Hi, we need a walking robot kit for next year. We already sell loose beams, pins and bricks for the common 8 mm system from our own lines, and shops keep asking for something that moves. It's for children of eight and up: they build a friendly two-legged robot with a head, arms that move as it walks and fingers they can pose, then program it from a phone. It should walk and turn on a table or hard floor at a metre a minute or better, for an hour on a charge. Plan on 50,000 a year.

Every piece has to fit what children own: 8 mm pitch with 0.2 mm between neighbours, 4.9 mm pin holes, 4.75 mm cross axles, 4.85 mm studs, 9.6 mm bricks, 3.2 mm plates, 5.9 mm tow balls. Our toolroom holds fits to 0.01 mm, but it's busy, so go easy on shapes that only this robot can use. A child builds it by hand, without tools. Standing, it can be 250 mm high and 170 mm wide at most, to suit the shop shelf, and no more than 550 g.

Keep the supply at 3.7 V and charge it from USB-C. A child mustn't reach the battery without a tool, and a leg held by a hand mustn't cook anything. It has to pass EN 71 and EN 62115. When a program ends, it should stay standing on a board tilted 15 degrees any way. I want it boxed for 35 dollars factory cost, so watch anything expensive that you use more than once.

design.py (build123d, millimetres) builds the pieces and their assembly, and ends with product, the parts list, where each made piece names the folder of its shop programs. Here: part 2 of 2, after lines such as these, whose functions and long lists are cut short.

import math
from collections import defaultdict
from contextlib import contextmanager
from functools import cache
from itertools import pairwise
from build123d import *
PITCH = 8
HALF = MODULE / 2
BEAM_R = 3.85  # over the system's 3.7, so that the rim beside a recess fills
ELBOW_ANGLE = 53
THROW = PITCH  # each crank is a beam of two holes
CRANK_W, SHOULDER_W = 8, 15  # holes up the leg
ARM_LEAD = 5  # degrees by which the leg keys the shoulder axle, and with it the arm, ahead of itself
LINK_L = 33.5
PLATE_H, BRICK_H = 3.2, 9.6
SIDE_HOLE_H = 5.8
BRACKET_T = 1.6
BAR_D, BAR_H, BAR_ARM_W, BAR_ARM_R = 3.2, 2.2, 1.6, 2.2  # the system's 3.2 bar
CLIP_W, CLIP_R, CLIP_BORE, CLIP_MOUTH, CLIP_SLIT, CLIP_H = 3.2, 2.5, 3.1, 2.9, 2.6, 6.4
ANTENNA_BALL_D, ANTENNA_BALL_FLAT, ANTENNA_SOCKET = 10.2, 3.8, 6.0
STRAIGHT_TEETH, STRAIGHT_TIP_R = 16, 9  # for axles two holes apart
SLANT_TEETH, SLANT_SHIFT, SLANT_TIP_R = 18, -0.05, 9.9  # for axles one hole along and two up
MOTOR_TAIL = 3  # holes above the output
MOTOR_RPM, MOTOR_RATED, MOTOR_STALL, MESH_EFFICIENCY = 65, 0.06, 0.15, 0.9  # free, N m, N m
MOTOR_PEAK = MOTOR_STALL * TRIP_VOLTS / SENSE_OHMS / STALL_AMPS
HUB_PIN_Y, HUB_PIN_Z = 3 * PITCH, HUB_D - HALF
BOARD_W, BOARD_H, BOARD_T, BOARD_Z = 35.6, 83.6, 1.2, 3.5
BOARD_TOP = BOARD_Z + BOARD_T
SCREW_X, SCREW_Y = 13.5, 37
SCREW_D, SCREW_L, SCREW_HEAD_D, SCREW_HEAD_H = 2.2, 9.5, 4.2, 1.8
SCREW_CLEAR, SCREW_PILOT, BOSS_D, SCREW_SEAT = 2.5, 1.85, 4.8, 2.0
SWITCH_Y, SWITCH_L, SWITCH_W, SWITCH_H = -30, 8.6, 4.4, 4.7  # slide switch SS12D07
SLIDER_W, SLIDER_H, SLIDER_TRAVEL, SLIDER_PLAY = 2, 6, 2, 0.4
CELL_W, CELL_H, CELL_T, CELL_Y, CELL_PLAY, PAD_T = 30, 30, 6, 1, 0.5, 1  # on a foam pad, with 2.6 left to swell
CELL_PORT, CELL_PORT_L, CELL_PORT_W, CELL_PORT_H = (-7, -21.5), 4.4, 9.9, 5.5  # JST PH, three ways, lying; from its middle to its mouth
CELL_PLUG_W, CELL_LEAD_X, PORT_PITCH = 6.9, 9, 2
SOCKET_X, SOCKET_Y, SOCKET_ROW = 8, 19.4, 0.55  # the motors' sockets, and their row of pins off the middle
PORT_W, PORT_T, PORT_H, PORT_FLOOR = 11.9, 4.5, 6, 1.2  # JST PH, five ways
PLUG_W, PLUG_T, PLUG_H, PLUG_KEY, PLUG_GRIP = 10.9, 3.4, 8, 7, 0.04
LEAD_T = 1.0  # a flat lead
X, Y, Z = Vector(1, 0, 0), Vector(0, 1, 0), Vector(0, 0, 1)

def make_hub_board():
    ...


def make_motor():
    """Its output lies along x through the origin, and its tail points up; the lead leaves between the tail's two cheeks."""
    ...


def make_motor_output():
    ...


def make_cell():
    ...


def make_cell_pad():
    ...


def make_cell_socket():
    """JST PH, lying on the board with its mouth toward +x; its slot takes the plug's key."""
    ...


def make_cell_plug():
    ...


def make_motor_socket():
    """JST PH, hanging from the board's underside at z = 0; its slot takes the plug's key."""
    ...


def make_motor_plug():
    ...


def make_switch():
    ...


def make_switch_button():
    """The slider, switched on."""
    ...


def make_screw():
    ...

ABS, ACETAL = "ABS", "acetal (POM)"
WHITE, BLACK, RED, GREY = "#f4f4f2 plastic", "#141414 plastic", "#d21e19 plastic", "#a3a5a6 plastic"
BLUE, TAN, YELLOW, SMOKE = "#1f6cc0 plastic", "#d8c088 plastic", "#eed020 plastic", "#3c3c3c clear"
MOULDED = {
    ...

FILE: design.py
    "Black beam 11": ("beam_11", ABS, BLACK),
    "T beam": ("t_beam", ABS, BLACK),
    "Bent beam": ("bent_beam", ABS, GREY),
    "Crank": ("beam_2", ABS, BLACK),
    "Thin beam": ("thin_beam", ABS, RED),
    "Triangle": ("triangle", ABS, BLACK),
    "Grey frame": ("frame", ABS, GREY),
    "White frame": ("frame", ABS, WHITE),
    "Chest panel": ("chest_panel", ABS, WHITE),
    "Flank panel": ("flank_panel", ABS, WHITE),
    "Corner panel": ("corner_panel", ABS, WHITE),
    "Crown panel": ("crown_panel", ABS, WHITE),
    "Cross block": ("cross_block", ABS, BLACK),
    "White cross block": ("cross_block", ABS, WHITE),
    "Long cross block": ("long_cross_block", ABS, BLACK),
    "Eye axle": ("eye_axle", ACETAL, BLACK),
    "Straight connector": ("straight_connector", ABS, BLACK),
    "Axle joiner": ("axle_joiner", ABS, BLACK),
    "Bush": ("bush", ABS, BLACK),
    "Half bush": ("half_bush", ABS, BLACK),
    "Pin": ("pin", ACETAL, BLACK),
    "Blue pin": ("pin", ACETAL, BLUE),
    "Long pin": ("long_pin", ACETAL, BLUE),
    "Smooth pin": ("smooth_pin", ACETAL, TAN),
    "Long smooth pin": ("long_smooth_pin", ACETAL, TAN),
    "Axle pin": ("axle_pin", ACETAL, BLUE),
    "Stud pin": ("stud_pin", ACETAL, GREY),
    "Ball pin": ("ball_pin", ACETAL, GREY),
    "Long ball pin": ("long_ball_pin", ACETAL, GREY),
    "Mast": ("mast", ACETAL, BLACK),
    "Axle 2": ("axle_2", ACETAL, RED),
    "Axle 3": ("axle_3", ACETAL, GREY),
    "Axle 5": ("axle_5", ACETAL, RED),
    "Axle 9": ("axle_9", ACETAL, BLACK),
    "Stop axle": ("stop_axle", ACETAL, BLACK),
    "Link": ("link", ACETAL, BLACK),
    "Gear 16": ("gear_16", ACETAL, BLACK),
    "Gear 18": ("gear_18", ACETAL, TAN),
    "Wheel": ("wheel", ABS, BLACK),
    "Tyre": ("tyre", "TPE", "black rubber"),
    "Antenna ball": ("antenna_ball", ABS, YELLOW),
    "Plate 1x1": ("plate_1x1", ABS, WHITE),
    "Plate 1x2": ("plate_1x2", ABS, WHITE),
    "Black plate 2x2": ("plate_2x2", ABS, BLACK),
    "Plate 2x3": ("plate_2x3", ABS, WHITE),
    "Plate 2x4": ("plate_2x4", ABS, WHITE),
    "Tile 1x1": ("tile_1x1", ABS, WHITE),
    "Tile 1x2": ("tile_1x2", ABS, WHITE),
    "Tile 1x3": ("tile_1x3", ABS, WHITE),
    "Tile 2x2": ("tile_2x2", ABS, WHITE),
    "Tile 2x3": ("tile_2x3", ABS, WHITE),
    "Brick 1x1": ("brick_1x1", ABS, WHITE),
    "Side stud brick": ("side_stud_brick", ABS, WHITE),
    "Holed brick": ("holed_brick", ABS, WHITE),
    "Slope 1x1": ("slope_1x1", ABS, WHITE),
    "Slope 1x2": ("slope_1x2", ABS, WHITE),
    "Curved slope": ("curved_slope", ABS, WHITE),
    "Bracket": ("bracket", ABS, WHITE),
    "Red round plate 2x2": ("round_plate_2x2", ABS, RED),
    "White round plate 2x2": ("round_plate_2x2", ABS, WHITE),
    "Round plate 4x4": ("round_plate_4x4", ABS, RED),
    "Yellow round tile": ("round_tile", ABS, YELLOW),
    "Black round tile": ("round_tile", ABS, BLACK),
    "Smoked round tile": ("round_tile", ABS, SMOKE),  # in the clear grade, MABS
    "Ring tile": ("ring_tile", ABS, WHITE),
    "Clip tile": ("clip_tile", ACETAL, BLACK),
    "Handle plate": ("handle_plate", ABS, BLACK),
    "Finger brick": ("finger_brick", ABS, BLACK),
    "Hub shell": ("hub_shell", ABS, WHITE),
    "Hub lid": ("hub_lid", ABS, WHITE),
}

# ---------------------------------------------------------------- the robot, in holes from the middle of its torso

PLATE, BRICK, SIDE_HOLE = PLATE_H / PITCH, BRICK_H / PITCH, SIDE_HOLE_H / PITCH
SIDES = {"left": 1, "right": -1}  # the robot's own

# Across
RAIL_X, POST_X, CRANK_X, LEG_X, FLANK_X, WHEEL_X, ARM_X = 2, 3, 4, 5, 6, 7, 8
# Front to back
WALL_Y, FRONT_POST_Y, CRANK_Y, REAR_POST_Y, TIE_Y, LEAN_Y = 5, -3, -1, 1, 2, 3
# Upward
LEAN_Z, FRAME_Z, HEM_Z, CRANK_Z, BRACE_Z, SHOULDER_Z, TOP_Z = -7, -6, -5, -3, 1, 4, 5
RAIL_Z = CRANK_Z + MOTOR_TAIL
SEAM_PIN_Z, CORNER_PIN_Z = (-3, 3), (-4, 4)
# The stride and the lean motor, and the way of their leads
MOTOR_PLACES = ((CRANK_Y, CRANK_Z), (TIE_Y, CRANK_Z))
LEAD_LOOPS = {1: ((1, -1.5, 2.25, Z), (1, -0.5, 4, Y), (1, 0.75, 3.2, -Z)), -1: ((-0.5, 1, 1.25, -Y), (-1, -1, 2.5, Z), (-1, 0, 4, Y), (-1, 0.9, 3.2, -Z))}
# Head
HEAD_X, HEAD_Y, HEAD_Z, EAR_Z, EYE_X, EYE_Z, CROWN_X, CROWN_Z, MAST_Y, MAST_H = 5, 3, 6, 7, 2, 8, 3, 10, 2, 3.5
# Leg and foot, from the leg's lowest hole
ANKLE_X, ANKLE_U, SOLE_W = 2, 3, -1
INNER_RAIL_X, OUTER_RAIL_X, LINK_X, LINK_U = 1, 6, 7, 5
SOLE_CORNERS = ((2, -5.5), (8, -5.5), (9, -4.5), (9, 4.5), (5, 6.5), (1, 6.5))
STRIDE_ANGLE, LEAN_ANGLE = 20, 21  # of the left cranks, up from straight back; the right ones are half a turn on
FINGER_ANGLE, THUMB_ANGLE = 37, 28  # from the forearm's line
FINGER_RANGE, THUMB_RANGE = (-80, 2), (-2, 89)
# What the cranks allow: a leg with its arm each way from plumb, and a foot's outer edge from down to up
LEG_SWING, ANKLE_RANGE = math.degrees(math.asin(THROW / PITCH / (SHOULDER_Z - CRANK_Z))), (-12.9, 22.7)
# The gait, as angles of the stride and the lean crank. The soles can't pitch, so a foot swings only while the body leans fully onto the other.
STEP = ((45, -70), (130, -70), (120, -180))  # push off and lean, swing, set down: 34 mm; the other foot's step is half a turn on
TURN = (*STEP[:2], (130, 15), (45, 15))
PARK = (90, 15)  # every program ends with legs together and soles flat, where it stands a slope of 24 degrees
CRANK_SPEED = 250  # degrees a second


def turned(point, degrees):
    """A frame at a point of the grid, turned about x."""
    return Pos(Vector(point) * PITCH) * Rot(degrees, 0, 0)


def spot(frame, point):
    return (frame * Pos(Vector(point) * PITCH)).position


def heading(frame, way):
    return spot(frame, way / PITCH) - frame.position


def meshed(angle, toward, teeth):
    """The angle of a gear that meshes with one of as many teeth, and lies in that direction from it."""
    return 2 * toward + 180 - 180 / teeth - angle


def crank_pin(side, y, z, angle):
    """The pin of the crank on that side of a shaft."""
    return spot(turned((0, y, z), angle), Y * side * THROW / PITCH)


def gait(side, stride, lean):
    """The frames of leg and foot in the torso's, and the link's upper ball, at two crank angles. The stride crank swings the leg by its
    slot. The lean crank rolls the foot: one outer edge pushes off while the other rises, and the body tips onto that foot."""
    reach = crank_pin(side, CRANK_Y, CRANK_Z, stride) - Vector(0, CRANK_Y, SHOULDER_Z) * PITCH
    leg = turned((0, CRANK_Y, SHOULDER_Z), math.degrees(math.atan2(reach.Y, -reach.Z))) * Pos(0, 0, -SHOULDER_W * PITCH)
    ball, ankle = crank_pin(side, LEAN_Y, LEAN_Z, lean) + X * side * LINK_X * PITCH, Vector(side * ANKLE_X, 0, SOLE_W) * PITCH
    low, high = -30, 30
    while high - low > 1e-7:
        roll = (low + high) / 2
        foot = leg * Pos(ankle) * Rot(0, side * roll, 0) * Pos(-ankle)
        too_long = (spot(foot, (side * LINK_X, LINK_U, 0)) - ball).length > LINK_L
        low, high = (low, roll) if too_long else (roll, high)
    return leg, foot, ball


POSES = {side: gait(side, STRIDE_ANGLE, LEAN_ANGLE) for side in SIDES.values()}
TORSO = Pos(0, 0, -min(spot(foot, (side * x, u, SOLE_W - BEAM_R / PITCH)).Z for side, (_, foot, _) in POSES.items() for x, u in SOLE_CORNERS))
HUB = TORSO * Location(Plane((0, WALL_Y * PITCH - HUB_PIN_Z, 0), -X, Y))

# The building instructions below fill these.
places, bodies, joins, order = defaultdict(list), {}, [], []
joints, loops, couples, drives, cables = [], [], [], [], []
benches = [order]


def step(copies, way, travel=PITCH + 2):
    """The next step at the open bench; way is where the copies come from."""
    benches[-1].append({"put": list(copies), **({"from": list(way), "travel": travel} if benches[-1] else {})})


@contextmanager
def aside(name, way, travel=PITCH + 2):
    """What is put inside this block is built aside, and then comes from way as one."""
    benches.append([])
    yield
    steps = benches.pop()
    benches[-1].append({"group": name, "steps": steps})
    step([f"@{name}"], way, travel)


class Body:
    """What moves as one. Its pieces are placed in holes of its frame."""

    def __init__(self, name, frame):
        self.name, self.frame = name, frame
        bodies.setdefault(name, [])

    def add(self, piece, at, x, z=None, **held):
        """A copy whose own x and z point as given. held: snap=, press= and so on, with the copies that it is joined to."""
        z = z if z is not None else Y if abs(x.Z) > 0.9 else Z
        places[piece].append(self.frame * Location(Plane(Vector(at) * PITCH, x, z)))
        copy = f"{piece}-{len(places[piece])}"
        bodies[self.name].append(copy)
        joins.extend([copy, other, how] for how, others in held.items() for other in ([others] if isinstance(others, str) else others))
        return copy

    def put(self, piece, at, x, z, way, travel=PITCH + 2, **held):
        copy = self.add(piece, at, x, z, **held)
        step([copy], heading(self.frame, way), travel)
        return copy

    def pins(self, piece, ats, way, hosts, axis=None, how="snap", travel=PITCH + 2):
        """Pins, with their collars at ats, pushed into their hosts in one step."""
        hosts = [hosts] * len(ats) if isinstance(hosts, str) else hosts
        copies = [self.add(piece, at, way if axis is None else axis, **{how: host}) for at, host in zip(ats, hosts)]
        step(copies, heading(self.frame, way), travel)
        return copies

    def joint(self, name, kind, on, at, axis, **more):
        joints.append({"name": name, "type": kind, "on": on.name, "moves": self.name, "at": list(spot(self.frame, at)), "axis": list(heading(self.frame, axis)), **more})


def add_shaft(torso, name, at, angle):
    shaft = Body(name, TORSO * turned((0, *at), angle))
    shaft.joint(name, "hinge", torso, (-POST_X, 0, 0), X)
    return shaft


def add_mate(torso, name, shaft, at, teeth):
    """The shaft whose gear meshes with one of as many teeth on the given shaft."""
    way, own = spot(TORSO, (0, *at)) - shaft.frame.position, heading(shaft.frame, Y)
    return add_shaft(torso, name, at, meshed(math.degrees(math.atan2(own.Z, own.Y)), math.degrees(math.atan2(way.Z, way.Y)), teeth))


def mesh(shaft, gear, mate_shaft, mate):
    couples.append({"follows": mate_shaft.name, "drive": shaft.name, "ratio": -1, "between": [mate, gear]})


def put_motor(torso, at, rotor, crank, meshes, pegs):
    """A motor comes from the left onto the pins of the right rail. Gives its case and its output."""
    parts = [torso.add("Motor", (0, *at), X, snap=pegs), rotor.add("Motor output", (0, 0, 0), X)]
    step(parts, X, 7 * PITCH)
    gain = MESH_EFFICIENCY**meshes
    drives.append({"joint": crank.name, "by": parts, "rated": round(MOTOR_RATED * gain, 3), "peak": round(MOTOR_PEAK * gain, 3), "speed": MOTOR_RPM * 6})
    return parts


def load_axle(shaft, axle, piece, x, way):
    return shaft.put(piece, (x, 0, 0), *((X, Z) if piece == "Bush" else (Y, X)), way, 5 * PITCH, press=axle)


def put_posts(torso, side, frame, rail_pins=((), ())):
    """The front and the middle post, on one side of the grey frame."""
    out = X * side
    pegs = torso.pins("Pin", [(side * (POST_X - 0.5), y, FRAME_Z) for y in (FRONT_POST_Y, CRANK_Y)], out, frame)
    return [torso.put("Black beam 11", (side * POST_X, y, FRAME_Z), Z, X, out, snap=[peg, *more]) for y, peg, more in zip((FRONT_POST_Y, CRANK_Y), pegs, rail_pins)]


def put_brace(torso, side, posts):
    out = X * side
    pegs = torso.pins("Pin", [(side * (POST_X + 0.5), y, BRACE_Z) for y, _ in zip((FRONT_POST_Y, CRANK_Y, REAR_POST_Y), posts)], out, posts)
    return torso.put("Black beam 7", (side * CRANK_X, FRONT_POST_Y, BRACE_Z), Y, X, out, snap=pegs)


def put_motors(torso, frame, stride_crank, lean_crank, lean_rotor):
    """Stacked up from the right posts to the left ones; a rail on each side ties both motors to them. Gives posts, braces and outputs."""
    right = put_posts(torso, -1, frame)
    braces = {-1: put_brace(torso, -1, right)}
    peg = torso.pins("Pin", [(-POST_X - 0.5, REAR_POST_Y, BRACE_Z)], X, braces[-1])
    right.append(torso.put("Black beam 5", (-POST_X, REAR_POST_Y, RAIL_Z), Z, X, X, snap=peg))
    peg = torso.pins("Pin", [(0.5 - POST_X, FRONT_POST_Y, RAIL_Z)], X, right[0])
    long = torso.pins("Long pin", [(0.5 - POST_X, y, RAIL_Z) for y in (CRANK_Y, REAR_POST_Y)], X, right[1:])
    rail = torso.put("Black beam 7", (-RAIL_X, FRONT_POST_Y, RAIL_Z), Y, X, X, 2 * PITCH + 2, press=long, snap=peg)
    short = torso.pins("Pin", [(0.5 - RAIL_X, y, RAIL_Z) for y in (CRANK_Y - 1, LEAN_Y)], X, rail)
    stride_motor, stride_output = put_motor(torso, MOTOR_PLACES[0], stride_crank, stride_crank, 0, [long[0], short[0]])
    lean_motor, lean_output = put_motor(torso, MOTOR_PLACES[1], lean_rotor, lean_crank, 2, [long[1], short[1]])
    long = torso.pins("Long pin", [(RAIL_X - 0.5, y, RAIL_Z) for y in (CRANK_Y, REAR_POST_Y)], X, [stride_motor, lean_motor])
    short = torso.pins("Pin", [(RAIL_X - 0.5, y, RAIL_Z) for y in (CRANK_Y - 1, LEAN_Y)], X, [stride_motor, lean_motor])
    rail = torso.put("Black beam 7", (RAIL_X, FRONT_POST_Y, RAIL_Z), Y, X, X, 2 * PITCH + 2, press=long, snap=short)
    peg = torso.pins("Pin", [(POST_X - 0.5, FRONT_POST_Y, RAIL_Z)], X, rail)
    left = put_posts(torso, 1, frame, (peg, long[:1]))
    left.append(torso.put("Black beam 5", (POST_X, REAR_POST_Y, RAIL_Z), Z, X, X, snap=long[1]))
    braces[1] = put_brace(torso, 1, left)
    return {-1: right, 1: left}, braces, stride_output, lean_output


def put_bearing(torso, side, frame_pin, brace_pin):
    """A T that guides the leg and bears both axles of the lean drive beside their gears, and a hanger that bears the lean axle beside its crank."""
    out = X * side
    tee = torso.put("T beam", (side * CRANK_X, REAR_POST_Y, FRAME_Z), Y, X, out, snap=frame_pin)
    peg = torso.pins("Pin", [(side * (CRANK_X + 0.5), LEAN_Y, FRAME_Z)], out, tee)
    torso.put("Black beam 9", (side * LEG_X, LEAN_Y, LEAN_Z), Z, X, out, snap=peg + brace_pin)


def build_chassis(torso):
    """Gives the posts and the bodies of both crankshafts.
    The stride crankshaft runs through its motor's output; the lean motor drives its own by a lay axle.
    Gears and cranks may go on any way round, as the hub learns each sensor's zero once, with the mast as a setting pin. Through the left flank
    panel's lower front hole, the leg's slot and the middle post, it passes only with the left stride crank upright. In the left T's stem,
    in the hole next to its bar, it stops the lean crank."""
    stride_crank = add_shaft(torso, "stride crank", MOTOR_PLACES[0], STRIDE_ANGLE)
    lean_crank = add_shaft(torso, "lean crank", (LEAN_Y, LEAN_Z), LEAN_ANGLE)
    lay = add_mate(torso, "lean lay axle", lean_crank, (LEAN_Y, HEM_Z), STRAIGHT_TEETH)
    rotor = add_mate(torso, "lean motor output", lay, MOTOR_PLACES[1], SLANT_TEETH)

    frame = torso.put("Grey frame", (0, CRANK_Y, FRAME_Z), Y, Z, Z)
    posts, braces, stride_output, lean_output = put_motors(torso, frame, stride_crank, lean_crank, rotor)
    crank_axle = stride_crank.put("Axle 9", (0, 0, 0), X, Z, X, 9 * PITCH, press=stride_output)
    motor_axle = rotor.put("Axle 5", (-1, 0, 0), X, Z, -X, 5 * PITCH, press=lean_output)
    load_axle(rotor, motor_axle, "Bush", -RAIL_X, -X)
    pinion = load_axle(rotor, motor_axle, "Gear 18", -POST_X, -X)
    pegs = {}
    for side, brace in braces.items():
        out = X * side
        frame_pin = torso.pins("Long pin", [(side * (POST_X - 0.5), REAR_POST_Y, FRAME_Z)], out, frame)
        torso.put("Black beam 1", (side * POST_X, REAR_POST_Y, FRAME_Z), Y, X, out, 2 * PITCH + 2, press=frame_pin)
        pegs[side] = frame_pin, torso.pins("Pin", [(side * (CRANK_X + 0.5), LEAN_Y, BRACE_Z)], out, brace)
    with aside("right bearing", -X, 13 * PITCH):
        put_bearing(torso, -1, *pegs[-1])
        with aside(lay.name, X, 3 * PITCH):
            lay_axle = lay.put("Axle 9", (0, 0, 0), X, Z, X)
            lay_gear = load_axle(lay, lay_axle, "Gear 18", -POST_X, -X)
        with aside(lean_crank.name, X, 4 * PITCH):
            ends = {-1: lean_crank.put("Axle 5", (-CRANK_X, 0, 0), X, Z, X)}
            load_axle(lean_crank, ends[-1], "Bush", -POST_X, X)
            joiner = lean_crank.put("Axle joiner", (0.5 - RAIL_X, 0, 0), X, Z, X, press=ends[-1])
            middle = lean_crank.put("Axle 3", (0, 0, 0), X, Z, X, press=joiner)
            joiner = lean_crank.put("Axle joiner", (RAIL_X - 0.5, 0, 0), X, Z, X, press=middle)
            ends[1] = lean_crank.put("Axle 5", (CRANK_X, 0, 0), X, Z, X, press=joiner)
    mesh(lay, lay_gear, rotor, pinion)
    mesh(lean_crank, load_axle(lean_crank, ends[1], "Gear 16", POST_X, X), lay, load_axle(lay, lay_axle, "Gear 16", POST_X, X))
    with aside("left bearing", X, 4 * PITCH):
        put_bearing(torso, 1, *pegs[1])
    for side in SIDES.values():
        out = X * side
        web = stride_crank.put("Crank", (side * CRANK_X, 0, 0), Y * side, X, out, press=crank_axle)
        stride_crank.pins("Smooth pin", [(side * (CRANK_X + 0.5), side * THROW / PITCH, 0)], out, web)
        web = lean_crank.put("Crank", (side * FLANK_X, 0, 0), Y * side, X, out, press=ends[side])
        lean_crank.pins("Ball pin", [(side * (FLANK_X + 0.5), side * THROW / PITCH, 0)], out, web)
    return posts, stride_crank, lean_crank


def build_ties(torso, posts):
    """The cross beams that tie the chassis to the walls and carry the head."""
    front, rear = [], []
    for side, (front_post, _, rear_post) in posts.items():
        pegs = torso.pins("Axle pin", [(side * (POST_X - 0.5), FRONT_POST_Y, SHOULDER_Z - 1), (side * (POST_X - 0.5), REAR_POST_Y, SHOULDER_Z)], -X * side, [front_post, rear_post])
        front.append(torso.put("Long cross block", (side * RAIL_X, FRONT_POST_Y, SHOULDER_Z - 1), Z, Y, -X * side, press=pegs[0]))
        rear.append(torso.put("Cross block", (side * RAIL_X, REAR_POST_Y, SHOULDER_Z), Z, Y, -X * side, press=pegs[1]))
    chest_pins = torso.pins("Long pin", [(side * RAIL_X, FRONT_POST_Y - 0.5, SHOULDER_Z) for side in posts], -Y, front)
    torso.put("White beam 7", (-POST_X, FRONT_POST_Y - 1, SHOULDER_Z), X, Y, -Y, 2 * PITCH + 2, press=chest_pins)
    mounts, top_ties = [], []
    for name, blocks, y, way, holes in (("front", front, FRONT_POST_Y - 1, -Y, 9), ("rear", rear, TIE_Y, Y, 13)):
        pegs = torso.pins("Pin", [(side * RAIL_X, y - way.Y / 2, TOP_Z) for side in posts], way, blocks)
        with aside(f"{name} top tie", way):
            tie = torso.put(f"White beam {holes}", (-(holes // 2), y, TOP_Z), X, Y, way, snap=pegs)
            stubs = torso.pins("Axle pin", [(side * CRANK_X, y + 0.5, TOP_Z) for side in posts], Y, tie)
            mounts += [torso.put("Cross block", (side * CRANK_X, y + 1, TOP_Z), X * side, Z, Y, press=stub) for side, stub in zip(posts, stubs)]
        top_ties.append(tie)
    head_pins = torso.pins("Pin", [(side * HEAD_X, y, TOP_Z + 0.5) for y in (-HEAD_Y, HEAD_Y) for side in posts], Z, mounts)
    return chest_pins, head_pins, top_ties[1]


def build_foot(foot, side):
    """Cross beams before and behind the ankle, two rails, and the lever that the link pulls."""
    out, toe, heel = X * side, -ANKLE_U - 1, ANKLE_U + 1

    def at(x, u, w=SOLE_W):
        return side * x, u, w

    front = foot.put("Black beam 9", at(INNER_RAIL_X, toe), out, Y, -Y, 2 * PITCH + 2)
    pegs = foot.pins("Pin", [at(x, toe - 0.5) for x in (ANKLE_X + 1, LINK_X + 1)], -Y, front)
    foot.put("Black beam 7", at(ANKLE_X, toe - 1), out, Y, -Y, snap=pegs)
    peg = foot.pins("Pin", [at(LINK_X, toe + 0.5)], Y, front)
    clamp = foot.put("Black beam 2", at(OUTER_RAIL_X, toe + 1), out, Y, Y, snap=peg)
    outer = foot.put("Axle 9", at(OUTER_RAIL_X, 0), Y, Z, Y, 2 * PITCH + 2, press=clamp)
    foot.put("Half bush", at(OUTER_RAIL_X, toe + 1.75), Y, Z, Y, 7 * PITCH, press=outer)
    inner = foot.put("Stop axle", at(INNER_RAIL_X, toe + 2.25), Y, Z, -Y, 6 * PITCH)
    foot.put("Half bush", at(INNER_RAIL_X, toe + 3.25), Y, Z, Y, 3 * PITCH, press=inner)
    joiner = foot.put("Axle joiner", at(INNER_RAIL_X, toe + 5), Y, Z, Y, press=inner)
    with aside(f"{foot.name} heel", heading(foot.frame, Y), 2 * PITCH + 2):
        rear = foot.put("Black beam 9", at(INNER_RAIL_X, heel), out, Y, Y)
        peg = foot.pins("Long pin", [at(ANKLE_X + 1, heel + 0.5)], Y, rear)
        foot.put("Black beam 3", at(INNER_RAIL_X, LINK_U), out, Y, Y, 2 * PITCH + 2, press=peg)
        with aside(f"{foot.name} stay", heading(foot.frame, Y)):  # it takes the far end of the ball's pin, so that the lever can't fold
            stay = foot.put("Cross block", at(LEG_X, LINK_U), Z, X, Y)
            foot.put("Axle 3", at(LEG_X, LINK_U), Y, Z, Y, 2 * PITCH + 2, press=stay)
        foot.put("Black beam 5", at(INNER_RAIL_X, heel + 2), out, Y, Y, snap=peg)
        peg = foot.pins("Pin", [at(LINK_X, heel - 0.5)], -Y, rear)
        block = foot.put("Cross block", at(LINK_X, ANKLE_U, 0), -Z, Y, -Y, snap=peg)
        stub = foot.put("Axle 2", at(LINK_X - 0.5, ANKLE_U, 0), X, Z, out, 2 * PITCH + 2, press=block)
        lever = foot.put("Eye axle", at(OUTER_RAIL_X, ANKLE_U, 0), Y, Z, -out, press=stub)
        sleeve = foot.put("Straight connector", at(OUTER_RAIL_X, LINK_U, 0), Y, X, Y, press=lever)
        tail = foot.put("Axle 2", at(OUTER_RAIL_X, LINK_U + 1.5, 0), Y, Z, Y, press=sleeve)
        foot.put("Bush", at(OUTER_RAIL_X, LINK_U + 2, 0), Y, Z, Y, press=tail)
        foot.put("Long ball pin", at(LINK_X - 0.5, LINK_U, 0), out, Z, out, 2 * PITCH + 2, press=sleeve, snap=stay)
    foot.put("Stop axle", at(INNER_RAIL_X, heel - 0.25), -Y, Z, Y, 6 * PITCH, press=joiner)


def build_leg(leg, foot, side):
    """The white beam with its ankle and foot. Gives the beam."""
    inward, thin = -X * side, HALF / PITCH / 2
    shin = leg.put("Leg", (side * LEG_X, 0, 0), Z, X, inward)
    pegs = leg.pins("Pin", [(side * (LEG_X - 0.5), 0, w) for w in range(3)], inward, shin)
    outer = leg.put("Triangle", (side * (CRANK_X + thin), 0, 0), Y, X, inward, press=pegs)
    inner = leg.put("Triangle", (side * (CRANK_X - thin), 0, 0), Y, X, inward, snap=pegs)
    for way in (-1, 1):
        near = leg.pins("Axle pin", [(side * (POST_X + 0.5), way, 0)], inward, outer, how="press")  # their lips also snap behind the outer triangle
        far = leg.pins("Axle pin", [(side * (POST_X + 0.5), 2 * way, 0)], inward, outer, axis=-inward, how="press")
        joins.extend([peg, inner, "press"] for peg in near + far)
        first = leg.put("Thin beam", (side * (POST_X + thin), way, 0), Y * way, X, inward, press=near + far)
        second = leg.put("Thin beam", (side * (POST_X - thin), way, 0), Y * way, X, inward, press=near, snap=far)
        stub = leg.put("Axle 2", (side * (ANKLE_X + 0.5), way * ANKLE_U, 0), X, Z, inward, press=[first, second])
        block = leg.put("Cross block", (side * ANKLE_X, way * ANKLE_U, 0), -Z, Y, inward, press=stub)
        leg.pins("Long smooth pin", [(side * ANKLE_X, way * (ANKLE_U + 0.5), SOLE_W)], Y * way, block)
    build_foot(foot, side)
    return shin


def build_wall(torso, middle, way):
    """A red beam and a curved corner on each side of the chest panel or the hub."""
    corners = {}
    for side in SIDES.values():
        out = X * side
        pegs = torso.pins("Long pin", [(side * (POST_X - 0.5), way.Y * WALL_Y, z) for z in SEAM_PIN_Z], out, middle)
        torso.put("Red beam 11", (side * POST_X, way.Y * WALL_Y, HEM_Z), Z, X, out, 2 * PITCH + 2, press=pegs)
        panel = torso.put("Corner panel", (side * (POST_X + 1), way.Y * WALL_Y, 0), out, way, out, snap=pegs)
        corners[side] = torso.pins("Pin", [(side * FLANK_X, way.Y * (WALL_Y - 1.5), z) for z in CORNER_PIN_Z], -way, panel)
    return corners


def build_flank(torso, side, corner_pins):
    """From the front corner back to the ties. Gives the pins that the last beam takes."""
    x, out = side * FLANK_X, X * side
    first = torso.put("White beam 11", (x, FRONT_POST_Y, HEM_Z), Z, Y, Y, snap=corner_pins)
    pegs = torso.pins("Long pin", [(x, FRONT_POST_Y + 0.5, z) for z in SEAM_PIN_Z], Y, first)
    torso.put("White beam 11", (x, FRONT_POST_Y + 1, HEM_Z), Z, Y, Y, 2 * PITCH + 2, press=pegs)
    panel = torso.put("Flank panel", (x, 0, 0), Z, out, Y, snap=pegs)
    pegs = torso.pins("Long pin", [(x, TIE_Y - 0.5, z) for z in SEAM_PIN_Z], Y, panel)
    torso.put("White beam 9", (x, TIE_Y, HEM_Z + 1), Z, Y, Y, 2 * PITCH + 2, press=pegs)
    return pegs


def build_hub():
    hub, inward = Body("torso", HUB), -Z

    def at(x, y, z):
        return Vector(x, y, z) / PITCH

    shell = hub.put("Hub shell", (0, 0, 0), X, Z, inward)
    with aside("board", heading(HUB, inward), 2 * PITCH):
        board = hub.put("Hub board", at(0, 0, BOARD_Z), X, Z, Z)
        button = Body("switch button", HUB)
        switch = [hub.add("Switch", at(0, SWITCH_Y, BOARD_TOP), X, Z, solder=board), button.add("Switch button", at(0, SWITCH_Y, BOARD_TOP), X, Z)]
        step(switch, heading(HUB, Z))
        button.joint("switch", "slide", hub, at(0, SWITCH_Y, BOARD_TOP + SWITCH_H), X, range=[0, SLIDER_TRAVEL], holds_by=switch)
        sockets = [hub.put("Motor socket", at(x, SOCKET_Y, BOARD_Z), X, Z, inward, solder=board) for x in (-SOCKET_X, SOCKET_X)]
        port = hub.put("Cell socket", at(*CELL_PORT, BOARD_TOP), X, Z, Z, solder=board)
        hub.put("Cell plug", at(*CELL_PORT, BOARD_TOP), X, Z, X, PORT_H, press=port)  # on the open board, while the cell is still loose
        pad = hub.put("Cell pad", at(0, CELL_Y, BOARD_TOP), X, Z, Z, glue=board)
        hub.put("Cell", at(0, CELL_Y, BOARD_TOP + PAD_T + CELL_T / 2), X, Z, Z, glue=pad)
    hub.put("Hub lid", (0, 0, 0), X, Z, inward)
    screws = [hub.add("Screw", at(x, y, SCREW_SEAT), X, inward) for x in (-SCREW_X, SCREW_X) for y in (-SCREW_Y, SCREW_Y)]
    step(screws, heading(HUB, inward), SCREW_L + 2)
    for colour, off in (("red", PORT_PITCH), ("black", 0), ("white", -PORT_PITCH)):  # plus, minus and thermistor
        tab = at(CELL_LEAD_X + off, CELL_Y - CELL_H / 2, BOARD_TOP + PAD_T + CELL_T / 2)
        plug = at(CELL_PORT[0] + CELL_PORT_L - PORT_H + PLUG_H, CELL_PORT[1] - off, BOARD_TOP + CELL_PORT_H / 2)
        cables.append({"d": LEAD_T, "finish": f"{colour} rubber", "through": [["torso", list(spot(HUB, end)), list(heading(HUB, way))] for end, way in ((tab, -Y), (plug, -X))]})
    for x, socket in zip((-SOCKET_X, SOCKET_X), sockets):
        hub.put("Motor plug", at(x, SOCKET_Y, BOARD_Z), X, Z, inward, press=socket)
    return shell


def build_face(head, studs):
    """Plates on the stud pins, then tiles, curved cheeks, eyes and nose."""

    def lay(piece, x, z, level, along, on, way=-Y):
        return head.put(piece, (x, -HEAD_Y - 0.5 - level * PLATE, z), along, -Y, way, press=on)

    low, high, brow = HEAD_Z + 0.5, EYE_Z + 0.5, EYE_Z + 1
    right = lay("Plate 2x4", -2.5, EAR_Z + 0.5, 0, Z, studs[:2])
    chin, forehead = lay("Tile 2x2", -1.5, low, 1, X, right), lay("Tile 1x3", -1, brow, 1, X, right)
    lower, upper = lay("Plate 2x3", 0, low, 0, X, chin, Y), lay("Plate 2x3", 0, high, 0, X, forehead, Y)
    bridges = [lay("Tile 2x3", 1, low, 1, X, lower), lay("Tile 1x2", 1.5, brow, 1, X, upper)]
    left = lay("Plate 2x4", 2.5, EAR_Z + 0.5, 0, Z, [*bridges, *studs[2:]], Y)
    for side, plate in ((-1, right), (1, left)):
        for z in (low, high):
            lay("Curved slope", side * 3.5, z, 0, -X * side, plate)
        lay("Tile 1x1", side, EYE_Z, 1, X, upper)
        lay("Yellow round tile", side * EYE_X, EYE_Z, 2, X, lay("Plate 1x1", side * EYE_X, EYE_Z, 1, X, plate))
    lay("Slope 1x1", 0, EYE_Z, 2, -Z, lay("Plate 1x1", 0, EYE_Z, 1, X, upper))

def build_crown(head, crown_pins):
    """Two curved panels with six beams between them, the cap and the antenna."""

    def row(x, **held):
        return head.put("White beam 7", (x, -HEAD_Y, CROWN_Z), Y, X, X, 2 * PITCH + 2, **held)

    panel = head.put("Crown panel", (-CROWN_X, 0, CROWN_Z), -X, Z, X, snap=crown_pins[:2])
    pegs = head.pins("Long pin", [(0.5 - CROWN_X, y, CROWN_Z) for y in (-1, 0)], X, panel)
    row(-2, press=pegs)
    beside = row(-1, snap=pegs)
    pegs = head.pins("Long pin", [(-0.5, y, CROWN_Z) for y in (-HEAD_Y, 1 - HEAD_Y, HEAD_Y)], X, beside)
    head.put("White beam 3", (0, -HEAD_Y, CROWN_Z), Y, X, X, 2 * PITCH + 2, press=pegs[:2])
    back = head.put("White beam 2", (0, HEAD_Y - 1, CROWN_Z), Y, X, X, 2 * PITCH + 2, press=pegs[2])
    head.put("Axle 3", (0, HEAD_Y - 1, CROWN_Z), X, Z, X, 2 * PITCH + 2, press=back)
    with aside("cap seat", X, 2 * PITCH + 2):
        seat = head.put("White cross block", (0, 1, CROWN_Z), -Y, Z, X)
        head.put("Axle 3", (0, 1, CROWN_Z), X, Z, X, 2 * PITCH + 2, press=seat)
    beside = row(1, snap=pegs)
    pegs = head.pins("Long pin", [(1.5, y, CROWN_Z) for y in (-1, 0)], X, beside)
    row(2, press=pegs)
    panel = head.put("Crown panel", (CROWN_X, 0, CROWN_Z), X, Z, X, snap=[*pegs, crown_pins[2]])

    top = CROWN_Z + 0.5
    cap = head.put("Round plate 4x4", (0, 0, top), X, Z, Z, press=head.pins("Stud pin", [(0, 0, top)], Z, seat))
    for way in (X, Y, -X, -Y):
        head.put("Ring tile", (0, 0, top + PLATE), way, Z, Z, press=cap)
    head.put("Smoked round tile", (0, 0, top + 2 * PLATE), X, Z, Z, press=head.put("White round plate 2x2", (0, 0, top + PLATE), X, Z, Z, press=cap))
    mast = head.pins("Mast", [(HEAD_X, MAST_Y, CROWN_Z - 0.5)], Z, panel, travel=2 * PITCH)
    head.put("Bush", (HEAD_X, MAST_Y, CROWN_Z), Z, Y, Z, 5 * PITCH, press=mast)
    head.put("Antenna ball", (HEAD_X, MAST_Y, CROWN_Z - 0.5 + MAST_H + ANTENNA_BALL_FLAT / PITCH), X, Z, Z, press=mast)


def build_head(head, head_pins):
    """Two frames between two layers of beams; head_pins: front right, front left, rear right, rear left."""
    sides = (-1, 1)

    def cross_beam(y, z, **held):
        return head.put("White beam 9", (1 - HEAD_X, y, z), X, Z, Z, **held)

    back_pins = head.pins("Long pin", [(side, HEAD_Y, HEAD_Z + 0.5) for side in sides], Z, cross_beam(HEAD_Y, HEAD_Z))
    frames, tops = [], []
    for k, side in enumerate(sides):
        frame = head.put("White frame", (side * (HEAD_X - 2), 0, EAR_Z), Y, Z, Z, 2 * PITCH + 2, press=back_pins[k])
        pegs = head.pins("Long pin", [(side * HEAD_X, y, EAR_Z + 0.5) for y in (-1, 1)], Z, frame, axis=-Z, how="press", travel=2 * PITCH + 2)
        head.put("White beam 7", (side * HEAD_X, -HEAD_Y, HEAD_Z), Y, Z, -Z, snap=[*pegs, *head_pins[k::2]])
        tops.append(head.put("White beam 7", (side * HEAD_X, -HEAD_Y, EYE_Z), Y, Z, Z, snap=pegs))
        ear_pin = head.pins("Stud pin", [(side * (HEAD_X + 0.5), 0, EAR_Z)], X * side, frame)
        ear = head.put("Red round plate 2x2", (side * (HEAD_X + 0.5), 0, EAR_Z), Y, X * side, X * side, press=ear_pin)
        head.put("Black round tile", (side * (HEAD_X + 0.5 + PLATE), 0, EAR_Z), Y, X * side, X * side, press=ear)
        frames.append(frame)
    back = cross_beam(HEAD_Y, EYE_Z, press=back_pins)  # the pins' lips also snap into it
    cross_beam(HEAD_Y, EYE_Z + 1, snap=head.pins("Pin", [(side * CROWN_X, HEAD_Y, EYE_Z + 0.5) for side in sides], Z, back))
    cross_beam(-HEAD_Y, EYE_Z, snap=head.pins("Pin", [(side, -HEAD_Y, EAR_Z + 0.5) for side in sides], Z, frames))
    crown_pins = head.pins("Pin", [(-HEAD_X, y, EYE_Z + 0.5) for y in (-MAST_Y, MAST_Y)], Z, tops[0])
    crown_pins += head.pins("Blue pin", [(HEAD_X, -MAST_Y, EYE_Z + 0.5)], Z, tops[1])
    with aside("crown", Z):
        build_crown(head, crown_pins)
    studs = head.pins("Stud pin", [(side * x, -HEAD_Y - 0.5, EAR_Z) for side in sides for x in (2, 3)], -Y, [frame for frame in frames for _ in (2, 3)])
    with aside("face", -Y):
        build_face(head, studs)


def build_hand(forearm, name, bracket):
    """A black plate with four clips, in which two pairs of fingers swing."""
    side = SIDES[name]
    middle, level = side * (ARM_X + 0.5), BRICK + PLATE - SIDE_HOLE - 1
    wrist, columns = -3.5 - BRACKET_T / PITCH, (side * ARM_X, side * (ARM_X + 1))
    palm = forearm.put("Black plate 2x2", (middle, wrist, level), Z, -Y, -Y, press=bracket)
    for digit, up, angle, reach in (("fingers", Z, -FINGER_ANGLE, FINGER_RANGE), ("thumb", -Z, THUMB_ANGLE, THUMB_RANGE)):
        row = level + up.Z / 2
        pair = Body(f"{name} {digit}", forearm.frame * turned((0, wrist - PLATE - CLIP_H / PITCH, row), angle))
        with aside(pair.name, heading(forearm.frame, -Y)):
            handle = pair.put("Handle plate", Vector(middle, -1, 0) - up * BAR_H / PITCH, -Y, up, up)
            for x in columns:
                pair.put("Finger brick", Vector(x, -1, 0) - up * (BAR_H / PITCH + BRICK), -Y, up, -up, press=handle)
            clips = [forearm.put("Clip tile", (x, wrist - PLATE, row), Z, -Y, Y, press=palm, snap=handle) for x in columns]
        pair.joint(pair.name, "hinge", forearm, (middle, 0, 0), X, range=list(reach), holds_by=[clips[0], handle])


def build_arm(shoulder, side, wheel):
    """A bent beam on the wheel's centre, clad in bricks on its outer side."""
    out, middle, outer = X * side, side * (ARM_X + 0.5), side * (ARM_X + 1)
    arm = Body(shoulder.name, shoulder.frame * Pos(Y * PITCH))
    forearm = Body(arm.name, arm.frame * turned((0, 0, -3), 90 - ELBOW_ANGLE))
    base, top = -SIDE_HOLE, BRICK - SIDE_HOLE
    bone = arm.put("Bent beam", (side * ARM_X, 0, 0), -Z, X, out)
    arm.put("Axle 2", (side * (ARM_X - 0.5), 0, 0), X, Z, -out, press=[bone, wheel])

    pegs = forearm.pins("Pin", [(middle, -2, 0)], out, bone) + forearm.pins("Axle pin", [(middle, -3, 0)], out, bone, axis=-out, how="press")
    wrist = forearm.put("Holed brick", (outer, -2.5, base), Y, Z, out, snap=pegs)
    under = forearm.put("Plate 2x4", (middle, -1.5, base - PLATE), Y, Z, -Z, press=wrist)
    filler = forearm.put("Brick 1x1", (outer, -1, base), Y, Z, Z, press=under)
    forearm.put("Tile 1x1", (outer, 0, base + PLATE), Y, Z, Z, press=forearm.put("Plate 1x1", (outer, 0, base), Y, Z, Z, press=under))

    upper = arm.put("Holed brick", (outer, SIDE_HOLE, -1.5), Z, -Y, out, snap=arm.pins("Pin", [(middle, 0, z) for z in (-1, -2)], out, bone))
    behind = arm.put("Plate 2x3", (middle, SIDE_HOLE + PLATE, -1), Z, -Y, Y, press=upper)
    knob = arm.put("Side stud brick", (outer, SIDE_HOLE, 0), Z, -Y, -Y, press=behind)
    arm.put("Tile 2x3", (middle, -top, -1), Z, -Y, -Y, press=[upper, knob])
    arm.put("Slope 1x2", (middle, 0, 0.5), Y, Z, Z, press=knob)

    riser = forearm.put("Plate 1x2", (middle, -2, top), X, Z, Z, press=wrist)
    forearm.put("Curved slope", (middle, -1.5, top), -Y, Z, Z, press=[filler, riser])
    return forearm, forearm.put("Bracket", (middle, -3, top), -Y, Z, Z, press=wrist)


def build_robot():
    torso = Body("torso", TORSO)
    posts, stride_crank, lean_crank = build_chassis(torso)
    chest_pins, head_pins, tie = build_ties(torso, posts)
    limbs = {}
    for name, side in SIDES.items():
        leg, foot = limbs[side] = [Body(f"{name} {limb}", TORSO * at) for limb, at in zip(("leg", "foot"), POSES[side])]
        with aside(leg.name, X * side):
            shin = build_leg(leg, foot, side)
        limbs[side].append(shin)
        swing, rise = math.degrees(math.asin(heading(leg.frame, Y).Z)), math.degrees(math.asin(heading(leg.frame.inverse() * foot.frame, X * side).Z))
        leg.joint(f"{name} shoulder", "hinge", torso, (side * FLANK_X, 0, SHOULDER_W), X, range=[-LEG_SWING - swing, LEG_SWING - swing])
        foot.joint(f"{name} ankle", "hinge", leg, (side * ANKLE_X, 0, SOLE_W), -Y * side, range=[limit - rise for limit in ANKLE_RANGE])
        loops.append({"type": "slot", "between": [leg.name, stride_crank.name], "at": list(spot(stride_crank.frame, (side * LEG_X, side * THROW / PITCH, 0))), "axis": list(X),
                      "along": list(heading(leg.frame, Z))})

    with aside("chest and flanks", -Y, 11 * PITCH):
        corners = build_wall(torso, torso.put("Chest panel", (0, -WALL_Y, 0), Z, -Y, -Y, snap=chest_pins), -Y)
        flank_pins = {side: build_flank(torso, side, pegs) for side, pegs in corners.items()}
    last = {}
    for side, pegs in flank_pins.items():
        tie_pin = torso.pins("Pin", [(side * FLANK_X, TIE_Y + 0.5, TOP_Z)], Y, tie)
        last[side] = torso.put("White beam 11", (side * FLANK_X, LEAN_Y, HEM_Z), Z, Y, Y, snap=pegs + tie_pin)
    with aside("back", Y):
        with aside("hub", Y):
            shell = build_hub()
        for side, pegs in build_wall(torso, shell, Y).items():
            joins.extend([last[side], peg, "snap"] for peg in pegs)

    for name, side in SIDES.items():
        (leg, foot, shin), out = limbs[side], X * side
        shoulder = Body(leg.name, leg.frame * turned(Z * SHOULDER_W, -ARM_LEAD))
        shaft = shoulder.put("Axle 5", (side * LEG_X, 0, 0), X, Z, out, 4 * PITCH + 2, press=shin)  # it runs in the flank and the middle post
        with aside(f"{name} wheel", out):
            wheel = shoulder.put("Wheel", (side * WHEEL_X, 1, 0), Y, X, out, press=shaft)
            shoulder.put("Tyre", (side * WHEEL_X, 1, 0), Y, X, out, press=wheel)
        with aside(f"{name} arm", out):
            forearm, bracket = build_arm(shoulder, side, wheel)
        build_hand(forearm, name, bracket)
        top, low = TORSO.position + POSES[side][2], spot(foot.frame, (side * LINK_X, LINK_U, 0))
        down = (low - top).normalized()
        link = Body(f"{name} link", Location(Plane(top, down, X - down * down.X)))
        link.add("Link", (LINK_L / PITCH / 2, 0, 0), X, Z)
        step(bodies[link.name], out)
        link.joint(link.name, "ball", foot, (LINK_L / PITCH, 0, 0), X)
        loops.append({"type": "ball", "between": [link.name, lean_crank.name], "at": list(top), "axis": list(down)})

    for side, (y, z) in zip((1, -1), MOTOR_PLACES):  # each lead has a loop, so that the back comes off before the plugs do
        lead = spot(TORSO, (0, y, z + MOTOR_TAIL - 0.5))
        plug = spot(HUB, Vector(-side * SOCKET_X, SOCKET_Y, BOARD_Z - PLUG_H) / PITCH)
        loop = [["torso", list(spot(TORSO, at)), list(way)] for *at, way in LEAD_LOOPS[side]]
        cables.append({"d": LEAD_T, "finish": "black rubber", "through": [["torso", list(lead), list(Z)], *loop, ["torso", list(plug), list(Y)]]})
    with aside("head", Z):
        build_head(torso, head_pins)


def show(steps, turns):
    walk = [(stride + 180 * k, lean - 180 * k) for k in range(steps) for stride, lean in STEP]
    walk += [(stride + 180 * steps, lean - 180 * steps) for stride, lean in (*(TURN * turns)[:-1], PARK)]
    return [{"move": {"stride crank": stride - STRIDE_ANGLE, "lean crank": lean - LEAN_ANGLE}, "steady": True,
             "seconds": round(max(abs(stride - last[0]), abs(lean - last[1])) / CRANK_SPEED, 2)} for last, (stride, lean) in pairwise([(STRIDE_ANGLE, LEAN_ANGLE), *walk])]


def copies(piece):
    """Every copy of a piece, in the order in which the building instructions place them."""
    shape = SHAPES[piece]
    return [at * shape for at in places[piece]]


if __name__ == "__main__":
    build_robot()
    moulds = {folder: globals()[f"make_{folder}"]() for folder in {folder for folder, _, _ in MOULDED.values()}}
    SHAPES = {name: moulds[folder] for name, (folder, _, _) in MOULDED.items()}
    SHAPES |= {"Hub board": make_hub_board(), "Motor": make_motor(), "Motor output": make_motor_output(), "Cell": make_cell(), "Cell pad": make_cell_pad(),
               "Cell socket": make_cell_socket(), "Cell plug": make_cell_plug(), "Switch": make_switch(), "Switch button": make_switch_button(),
               "Motor socket": make_motor_socket(), "Motor plug": make_motor_plug(), "Screw": make_screw()}
    assembly = Compound(children=[
        *copies("White beam 2"),  # White beam 2
        *copies("White beam 3"),  # White beam 3
        *copies("White beam 7"),  # White beam 7
        *copies("White beam 9"),  # White beam 9
        *copies("White beam 11"),  # White beam 11
        *copies("White beam 13"),  # White beam 13
        *copies("Leg"),  # Leg
        *copies("Red beam 11"),  # Red beam 11
        *copies("Black beam 1"),  # Black beam 1
        *copies("Black beam 2"),  # Black beam 2
        *copies("Black beam 3"),  # Black beam 3
        *copies("Black beam 5"),  # Black beam 5
        *copies("Black beam 7"),  # Black beam 7
        *copies("Black beam 9"),  # Black beam 9
        *copies("Black beam 11"),  # Black beam 11
        *copies("T beam"),  # T beam
        *copies("Bent beam"),  # Bent beam
        *copies("Crank"),  # Crank
        *copies("Thin beam"),  # Thin beam
        *copies("Triangle"),  # Triangle
        *copies("Grey frame"),  # Grey frame
        *copies("White frame"),  # White frame
        *copies("Chest panel"),  # Chest panel
        *copies("Flank panel"),  # Flank panel
        *copies("Corner panel"),  # Corner panel
        *copies("Crown panel"),  # Crown panel
        *copies("Cross block"),  # Cross block
        *copies("White cross block"),  # White cross block
        *copies("Long cross block"),  # Long cross block
        *copies("Eye axle"),  # Eye axle
        *copies("Straight connector"),  # Straight connector
        *copies("Axle joiner"),  # Axle joiner
        *copies("Bush"),  # Bush
        *copies("Half bush"),  # Half bush
        *copies("Pin"),  # Pin
        *copies("Blue pin"),  # Blue pin
        *copies("Long pin"),  # Long pin
        *copies("Smooth pin"),  # Smooth pin
        *copies("Long smooth pin"),  # Long smooth pin
        *copies("Axle pin"),  # Axle pin
        *copies("Stud pin"),  # Stud pin
        *copies("Ball pin"),  # Ball pin
        *copies("Long ball pin"),  # Long ball pin
        *copies("Mast"),  # Mast
        *copies("Axle 2"),  # Axle 2
        *copies("Axle 3"),  # Axle 3
        *copies("Axle 5"),  # Axle 5
        *copies("Axle 9"),  # Axle 9
        *copies("Stop axle"),  # Stop axle
        *copies("Link"),  # Link
        *copies("Gear 16"),  # Gear 16
        *copies("Gear 18"),  # Gear 18
        *copies("Wheel"),  # Wheel
        *copies("Tyre"),  # Tyre
        *copies("Antenna ball"),  # Antenna ball
        *copies("Plate 1x1"),  # Plate 1x1
        *copies("Plate 1x2"),  # Plate 1x2
        *copies("Black plate 2x2"),  # Black plate 2x2
        *copies("Plate 2x3"),  # Plate 2x3
        *copies("Plate 2x4"),  # Plate 2x4
        *copies("Tile 1x1"),  # Tile 1x1
        *copies("Tile 1x2"),  # Tile 1x2
        *copies("Tile 1x3"),  # Tile 1x3
        *copies("Tile 2x2"),  # Tile 2x2
        *copies("Tile 2x3"),  # Tile 2x3
        *copies("Brick 1x1"),  # Brick 1x1
        *copies("Side stud brick"),  # Side stud brick
        *copies("Holed brick"),  # Holed brick
        *copies("Slope 1x1"),  # Slope 1x1
        *copies("Slope 1x2"),  # Slope 1x2
        *copies("Curved slope"),  # Curved slope
        *copies("Bracket"),  # Bracket
        *copies("Red round plate 2x2"),  # Red round plate 2x2
        *copies("White round plate 2x2"),  # White round plate 2x2
        *copies("Round plate 4x4"),  # Round plate 4x4
        *copies("Yellow round tile"),  # Yellow round tile
        *copies("Black round tile"),  # Black round tile
        *copies("Smoked round tile"),  # Smoked round tile
        *copies("Ring tile"),  # Ring tile
        *copies("Clip tile"),  # Clip tile
        *copies("Handle plate"),  # Handle plate
        *copies("Finger brick"),  # Finger brick
        *copies("Hub shell"),  # Hub shell
        *copies("Hub lid"),  # Hub lid
        *copies("Hub board"),  # Hub board
        *copies("Motor"),  # Motor
        *copies("Motor output"),  # Motor output
        *copies("Cell"),  # Cell
        *copies("Cell pad"),  # Cell pad
        *copies("Cell socket"),  # Cell socket
        *copies("Cell plug"),  # Cell plug
        *copies("Switch"),  # Switch
        *copies("Switch button"),  # Switch button
        *copies("Motor socket"),  # Motor socket
        *copies("Motor plug"),  # Motor plug
        *copies("Screw"),  # Screw
    ])

    # Only the slotted or split ends of these spring, whose walls are about 1 mm; the rest of each is stiff
    SPRINGY = ("Pin", "Blue pin", "Long pin", "Smooth pin", "Long smooth pin", "Axle pin", "Stud pin", "Ball pin", "Long ball pin", "Mast", "Link")
    SWITCH = "slide switch SS12D07, one pole, two ways with detents, 6 mm slider, 0.5 A"
    MOTOR = "brick-system angular motor 3 x 3 x 5, 3.7 V, 65 rpm, 0.6 A stalled, with thermal protector, absolute angle sensor (12 bit, analogue) on its output and five-core lead"
    product = {
        "name": "K96153 programmable walking brick robot",
        "yearly": 50000,
        "pieces": {
            **{name: {"folder": folder, "material": material, "finish": finish, **({"flexible": True} if name in SPRINGY else {})} for name, (folder, material, finish) in MOULDED.items()},
            "Hub board": {"folder": "hub_board", "material": "FR4", "finish": "green"},
            "Motor": {"bought": MOTOR, "finish": GREY, "material": ABS, "grams": 22},
            "Motor output": {"bought": MOTOR, "finish": RED, "material": ACETAL, "grams": 2},
            "Cell": {"bought": "lithium polymer cell 603030, 3.7 V 500 mAh, with protection, thermistor and three leads", "finish": "aluminium", "grams": 11},
            "Cell pad": {"bought": "double-sided foam tape, 1 mm, 27 x 27", "finish": "white foam", "material": "foam", "grams": 0.1},
            "Cell socket": {"bought": "JST PH socket S3B-PH-SM4-TB, three ways, 2 A", "finish": WHITE, "material": "PA6", "grams": 0.3},
            "Cell plug": {"bought": "JST PH plug PHR-3, nylon housing with three separate ways, 2 A", "finish": WHITE, "material": "PA6", "grams": 0.1},
            "Switch": {"bought": SWITCH, "finish": BLACK, "material": "PA6", "grams": 0.5},
            "Switch button": {"bought": SWITCH, "finish": BLACK, "material": "PA6", "grams": 0.05},
            "Motor socket": {"bought": "JST PH socket B5B-PH-K, five ways, 2 A", "finish": WHITE, "material": "PA6", "grams": 0.3},
            "Motor plug": {"bought": "JST PH plug PHR-5, five ways, 2 A", "finish": WHITE, "material": "PA6", "grams": 0.2},
            "Screw": {"bought": f"TAPPING {SCREW_D}x{SCREW_L}"},
        },
        "bodies": bodies,
        "joins": joins,
        "joints": joints,
        "loops": loops,
        "couples": couples,
        "drives": drives,
        "balances": True,
        # One rail: the 3.7 V cell behind a 1.1 A resettable fuse, charged at 0.2 A from USB-C 5 V, also while switched off. The slide switch is
        # the stop: it opens a MOSFET (4 A) in that rail, which cuts drives and controller alike and leaves 5 uA on the cell. Behind it lie the
        # motor driver DRV8833 and the 3.3 V regulator (0.6 A) of the Bluetooth controller. The driver has dead time, a brake state and a thermal
        # cut-out, and limits each motor to 0.51 A. Its bridge A drives the stride motor and B the lean motor; each five-core lead carries both
        # motor wires and the angle sensor's 3.3 V, ground and signal. By these angles the controller runs both cranks through the gait, and
        # cuts a motor that is held for half a second. No lead crosses a joint.
        "cables": cables,
        "order": order,
        "show": show(steps=4, turns=2),
        "spec": {"grams": 490, "volts": 3.7, "run_hours": 1},
    }
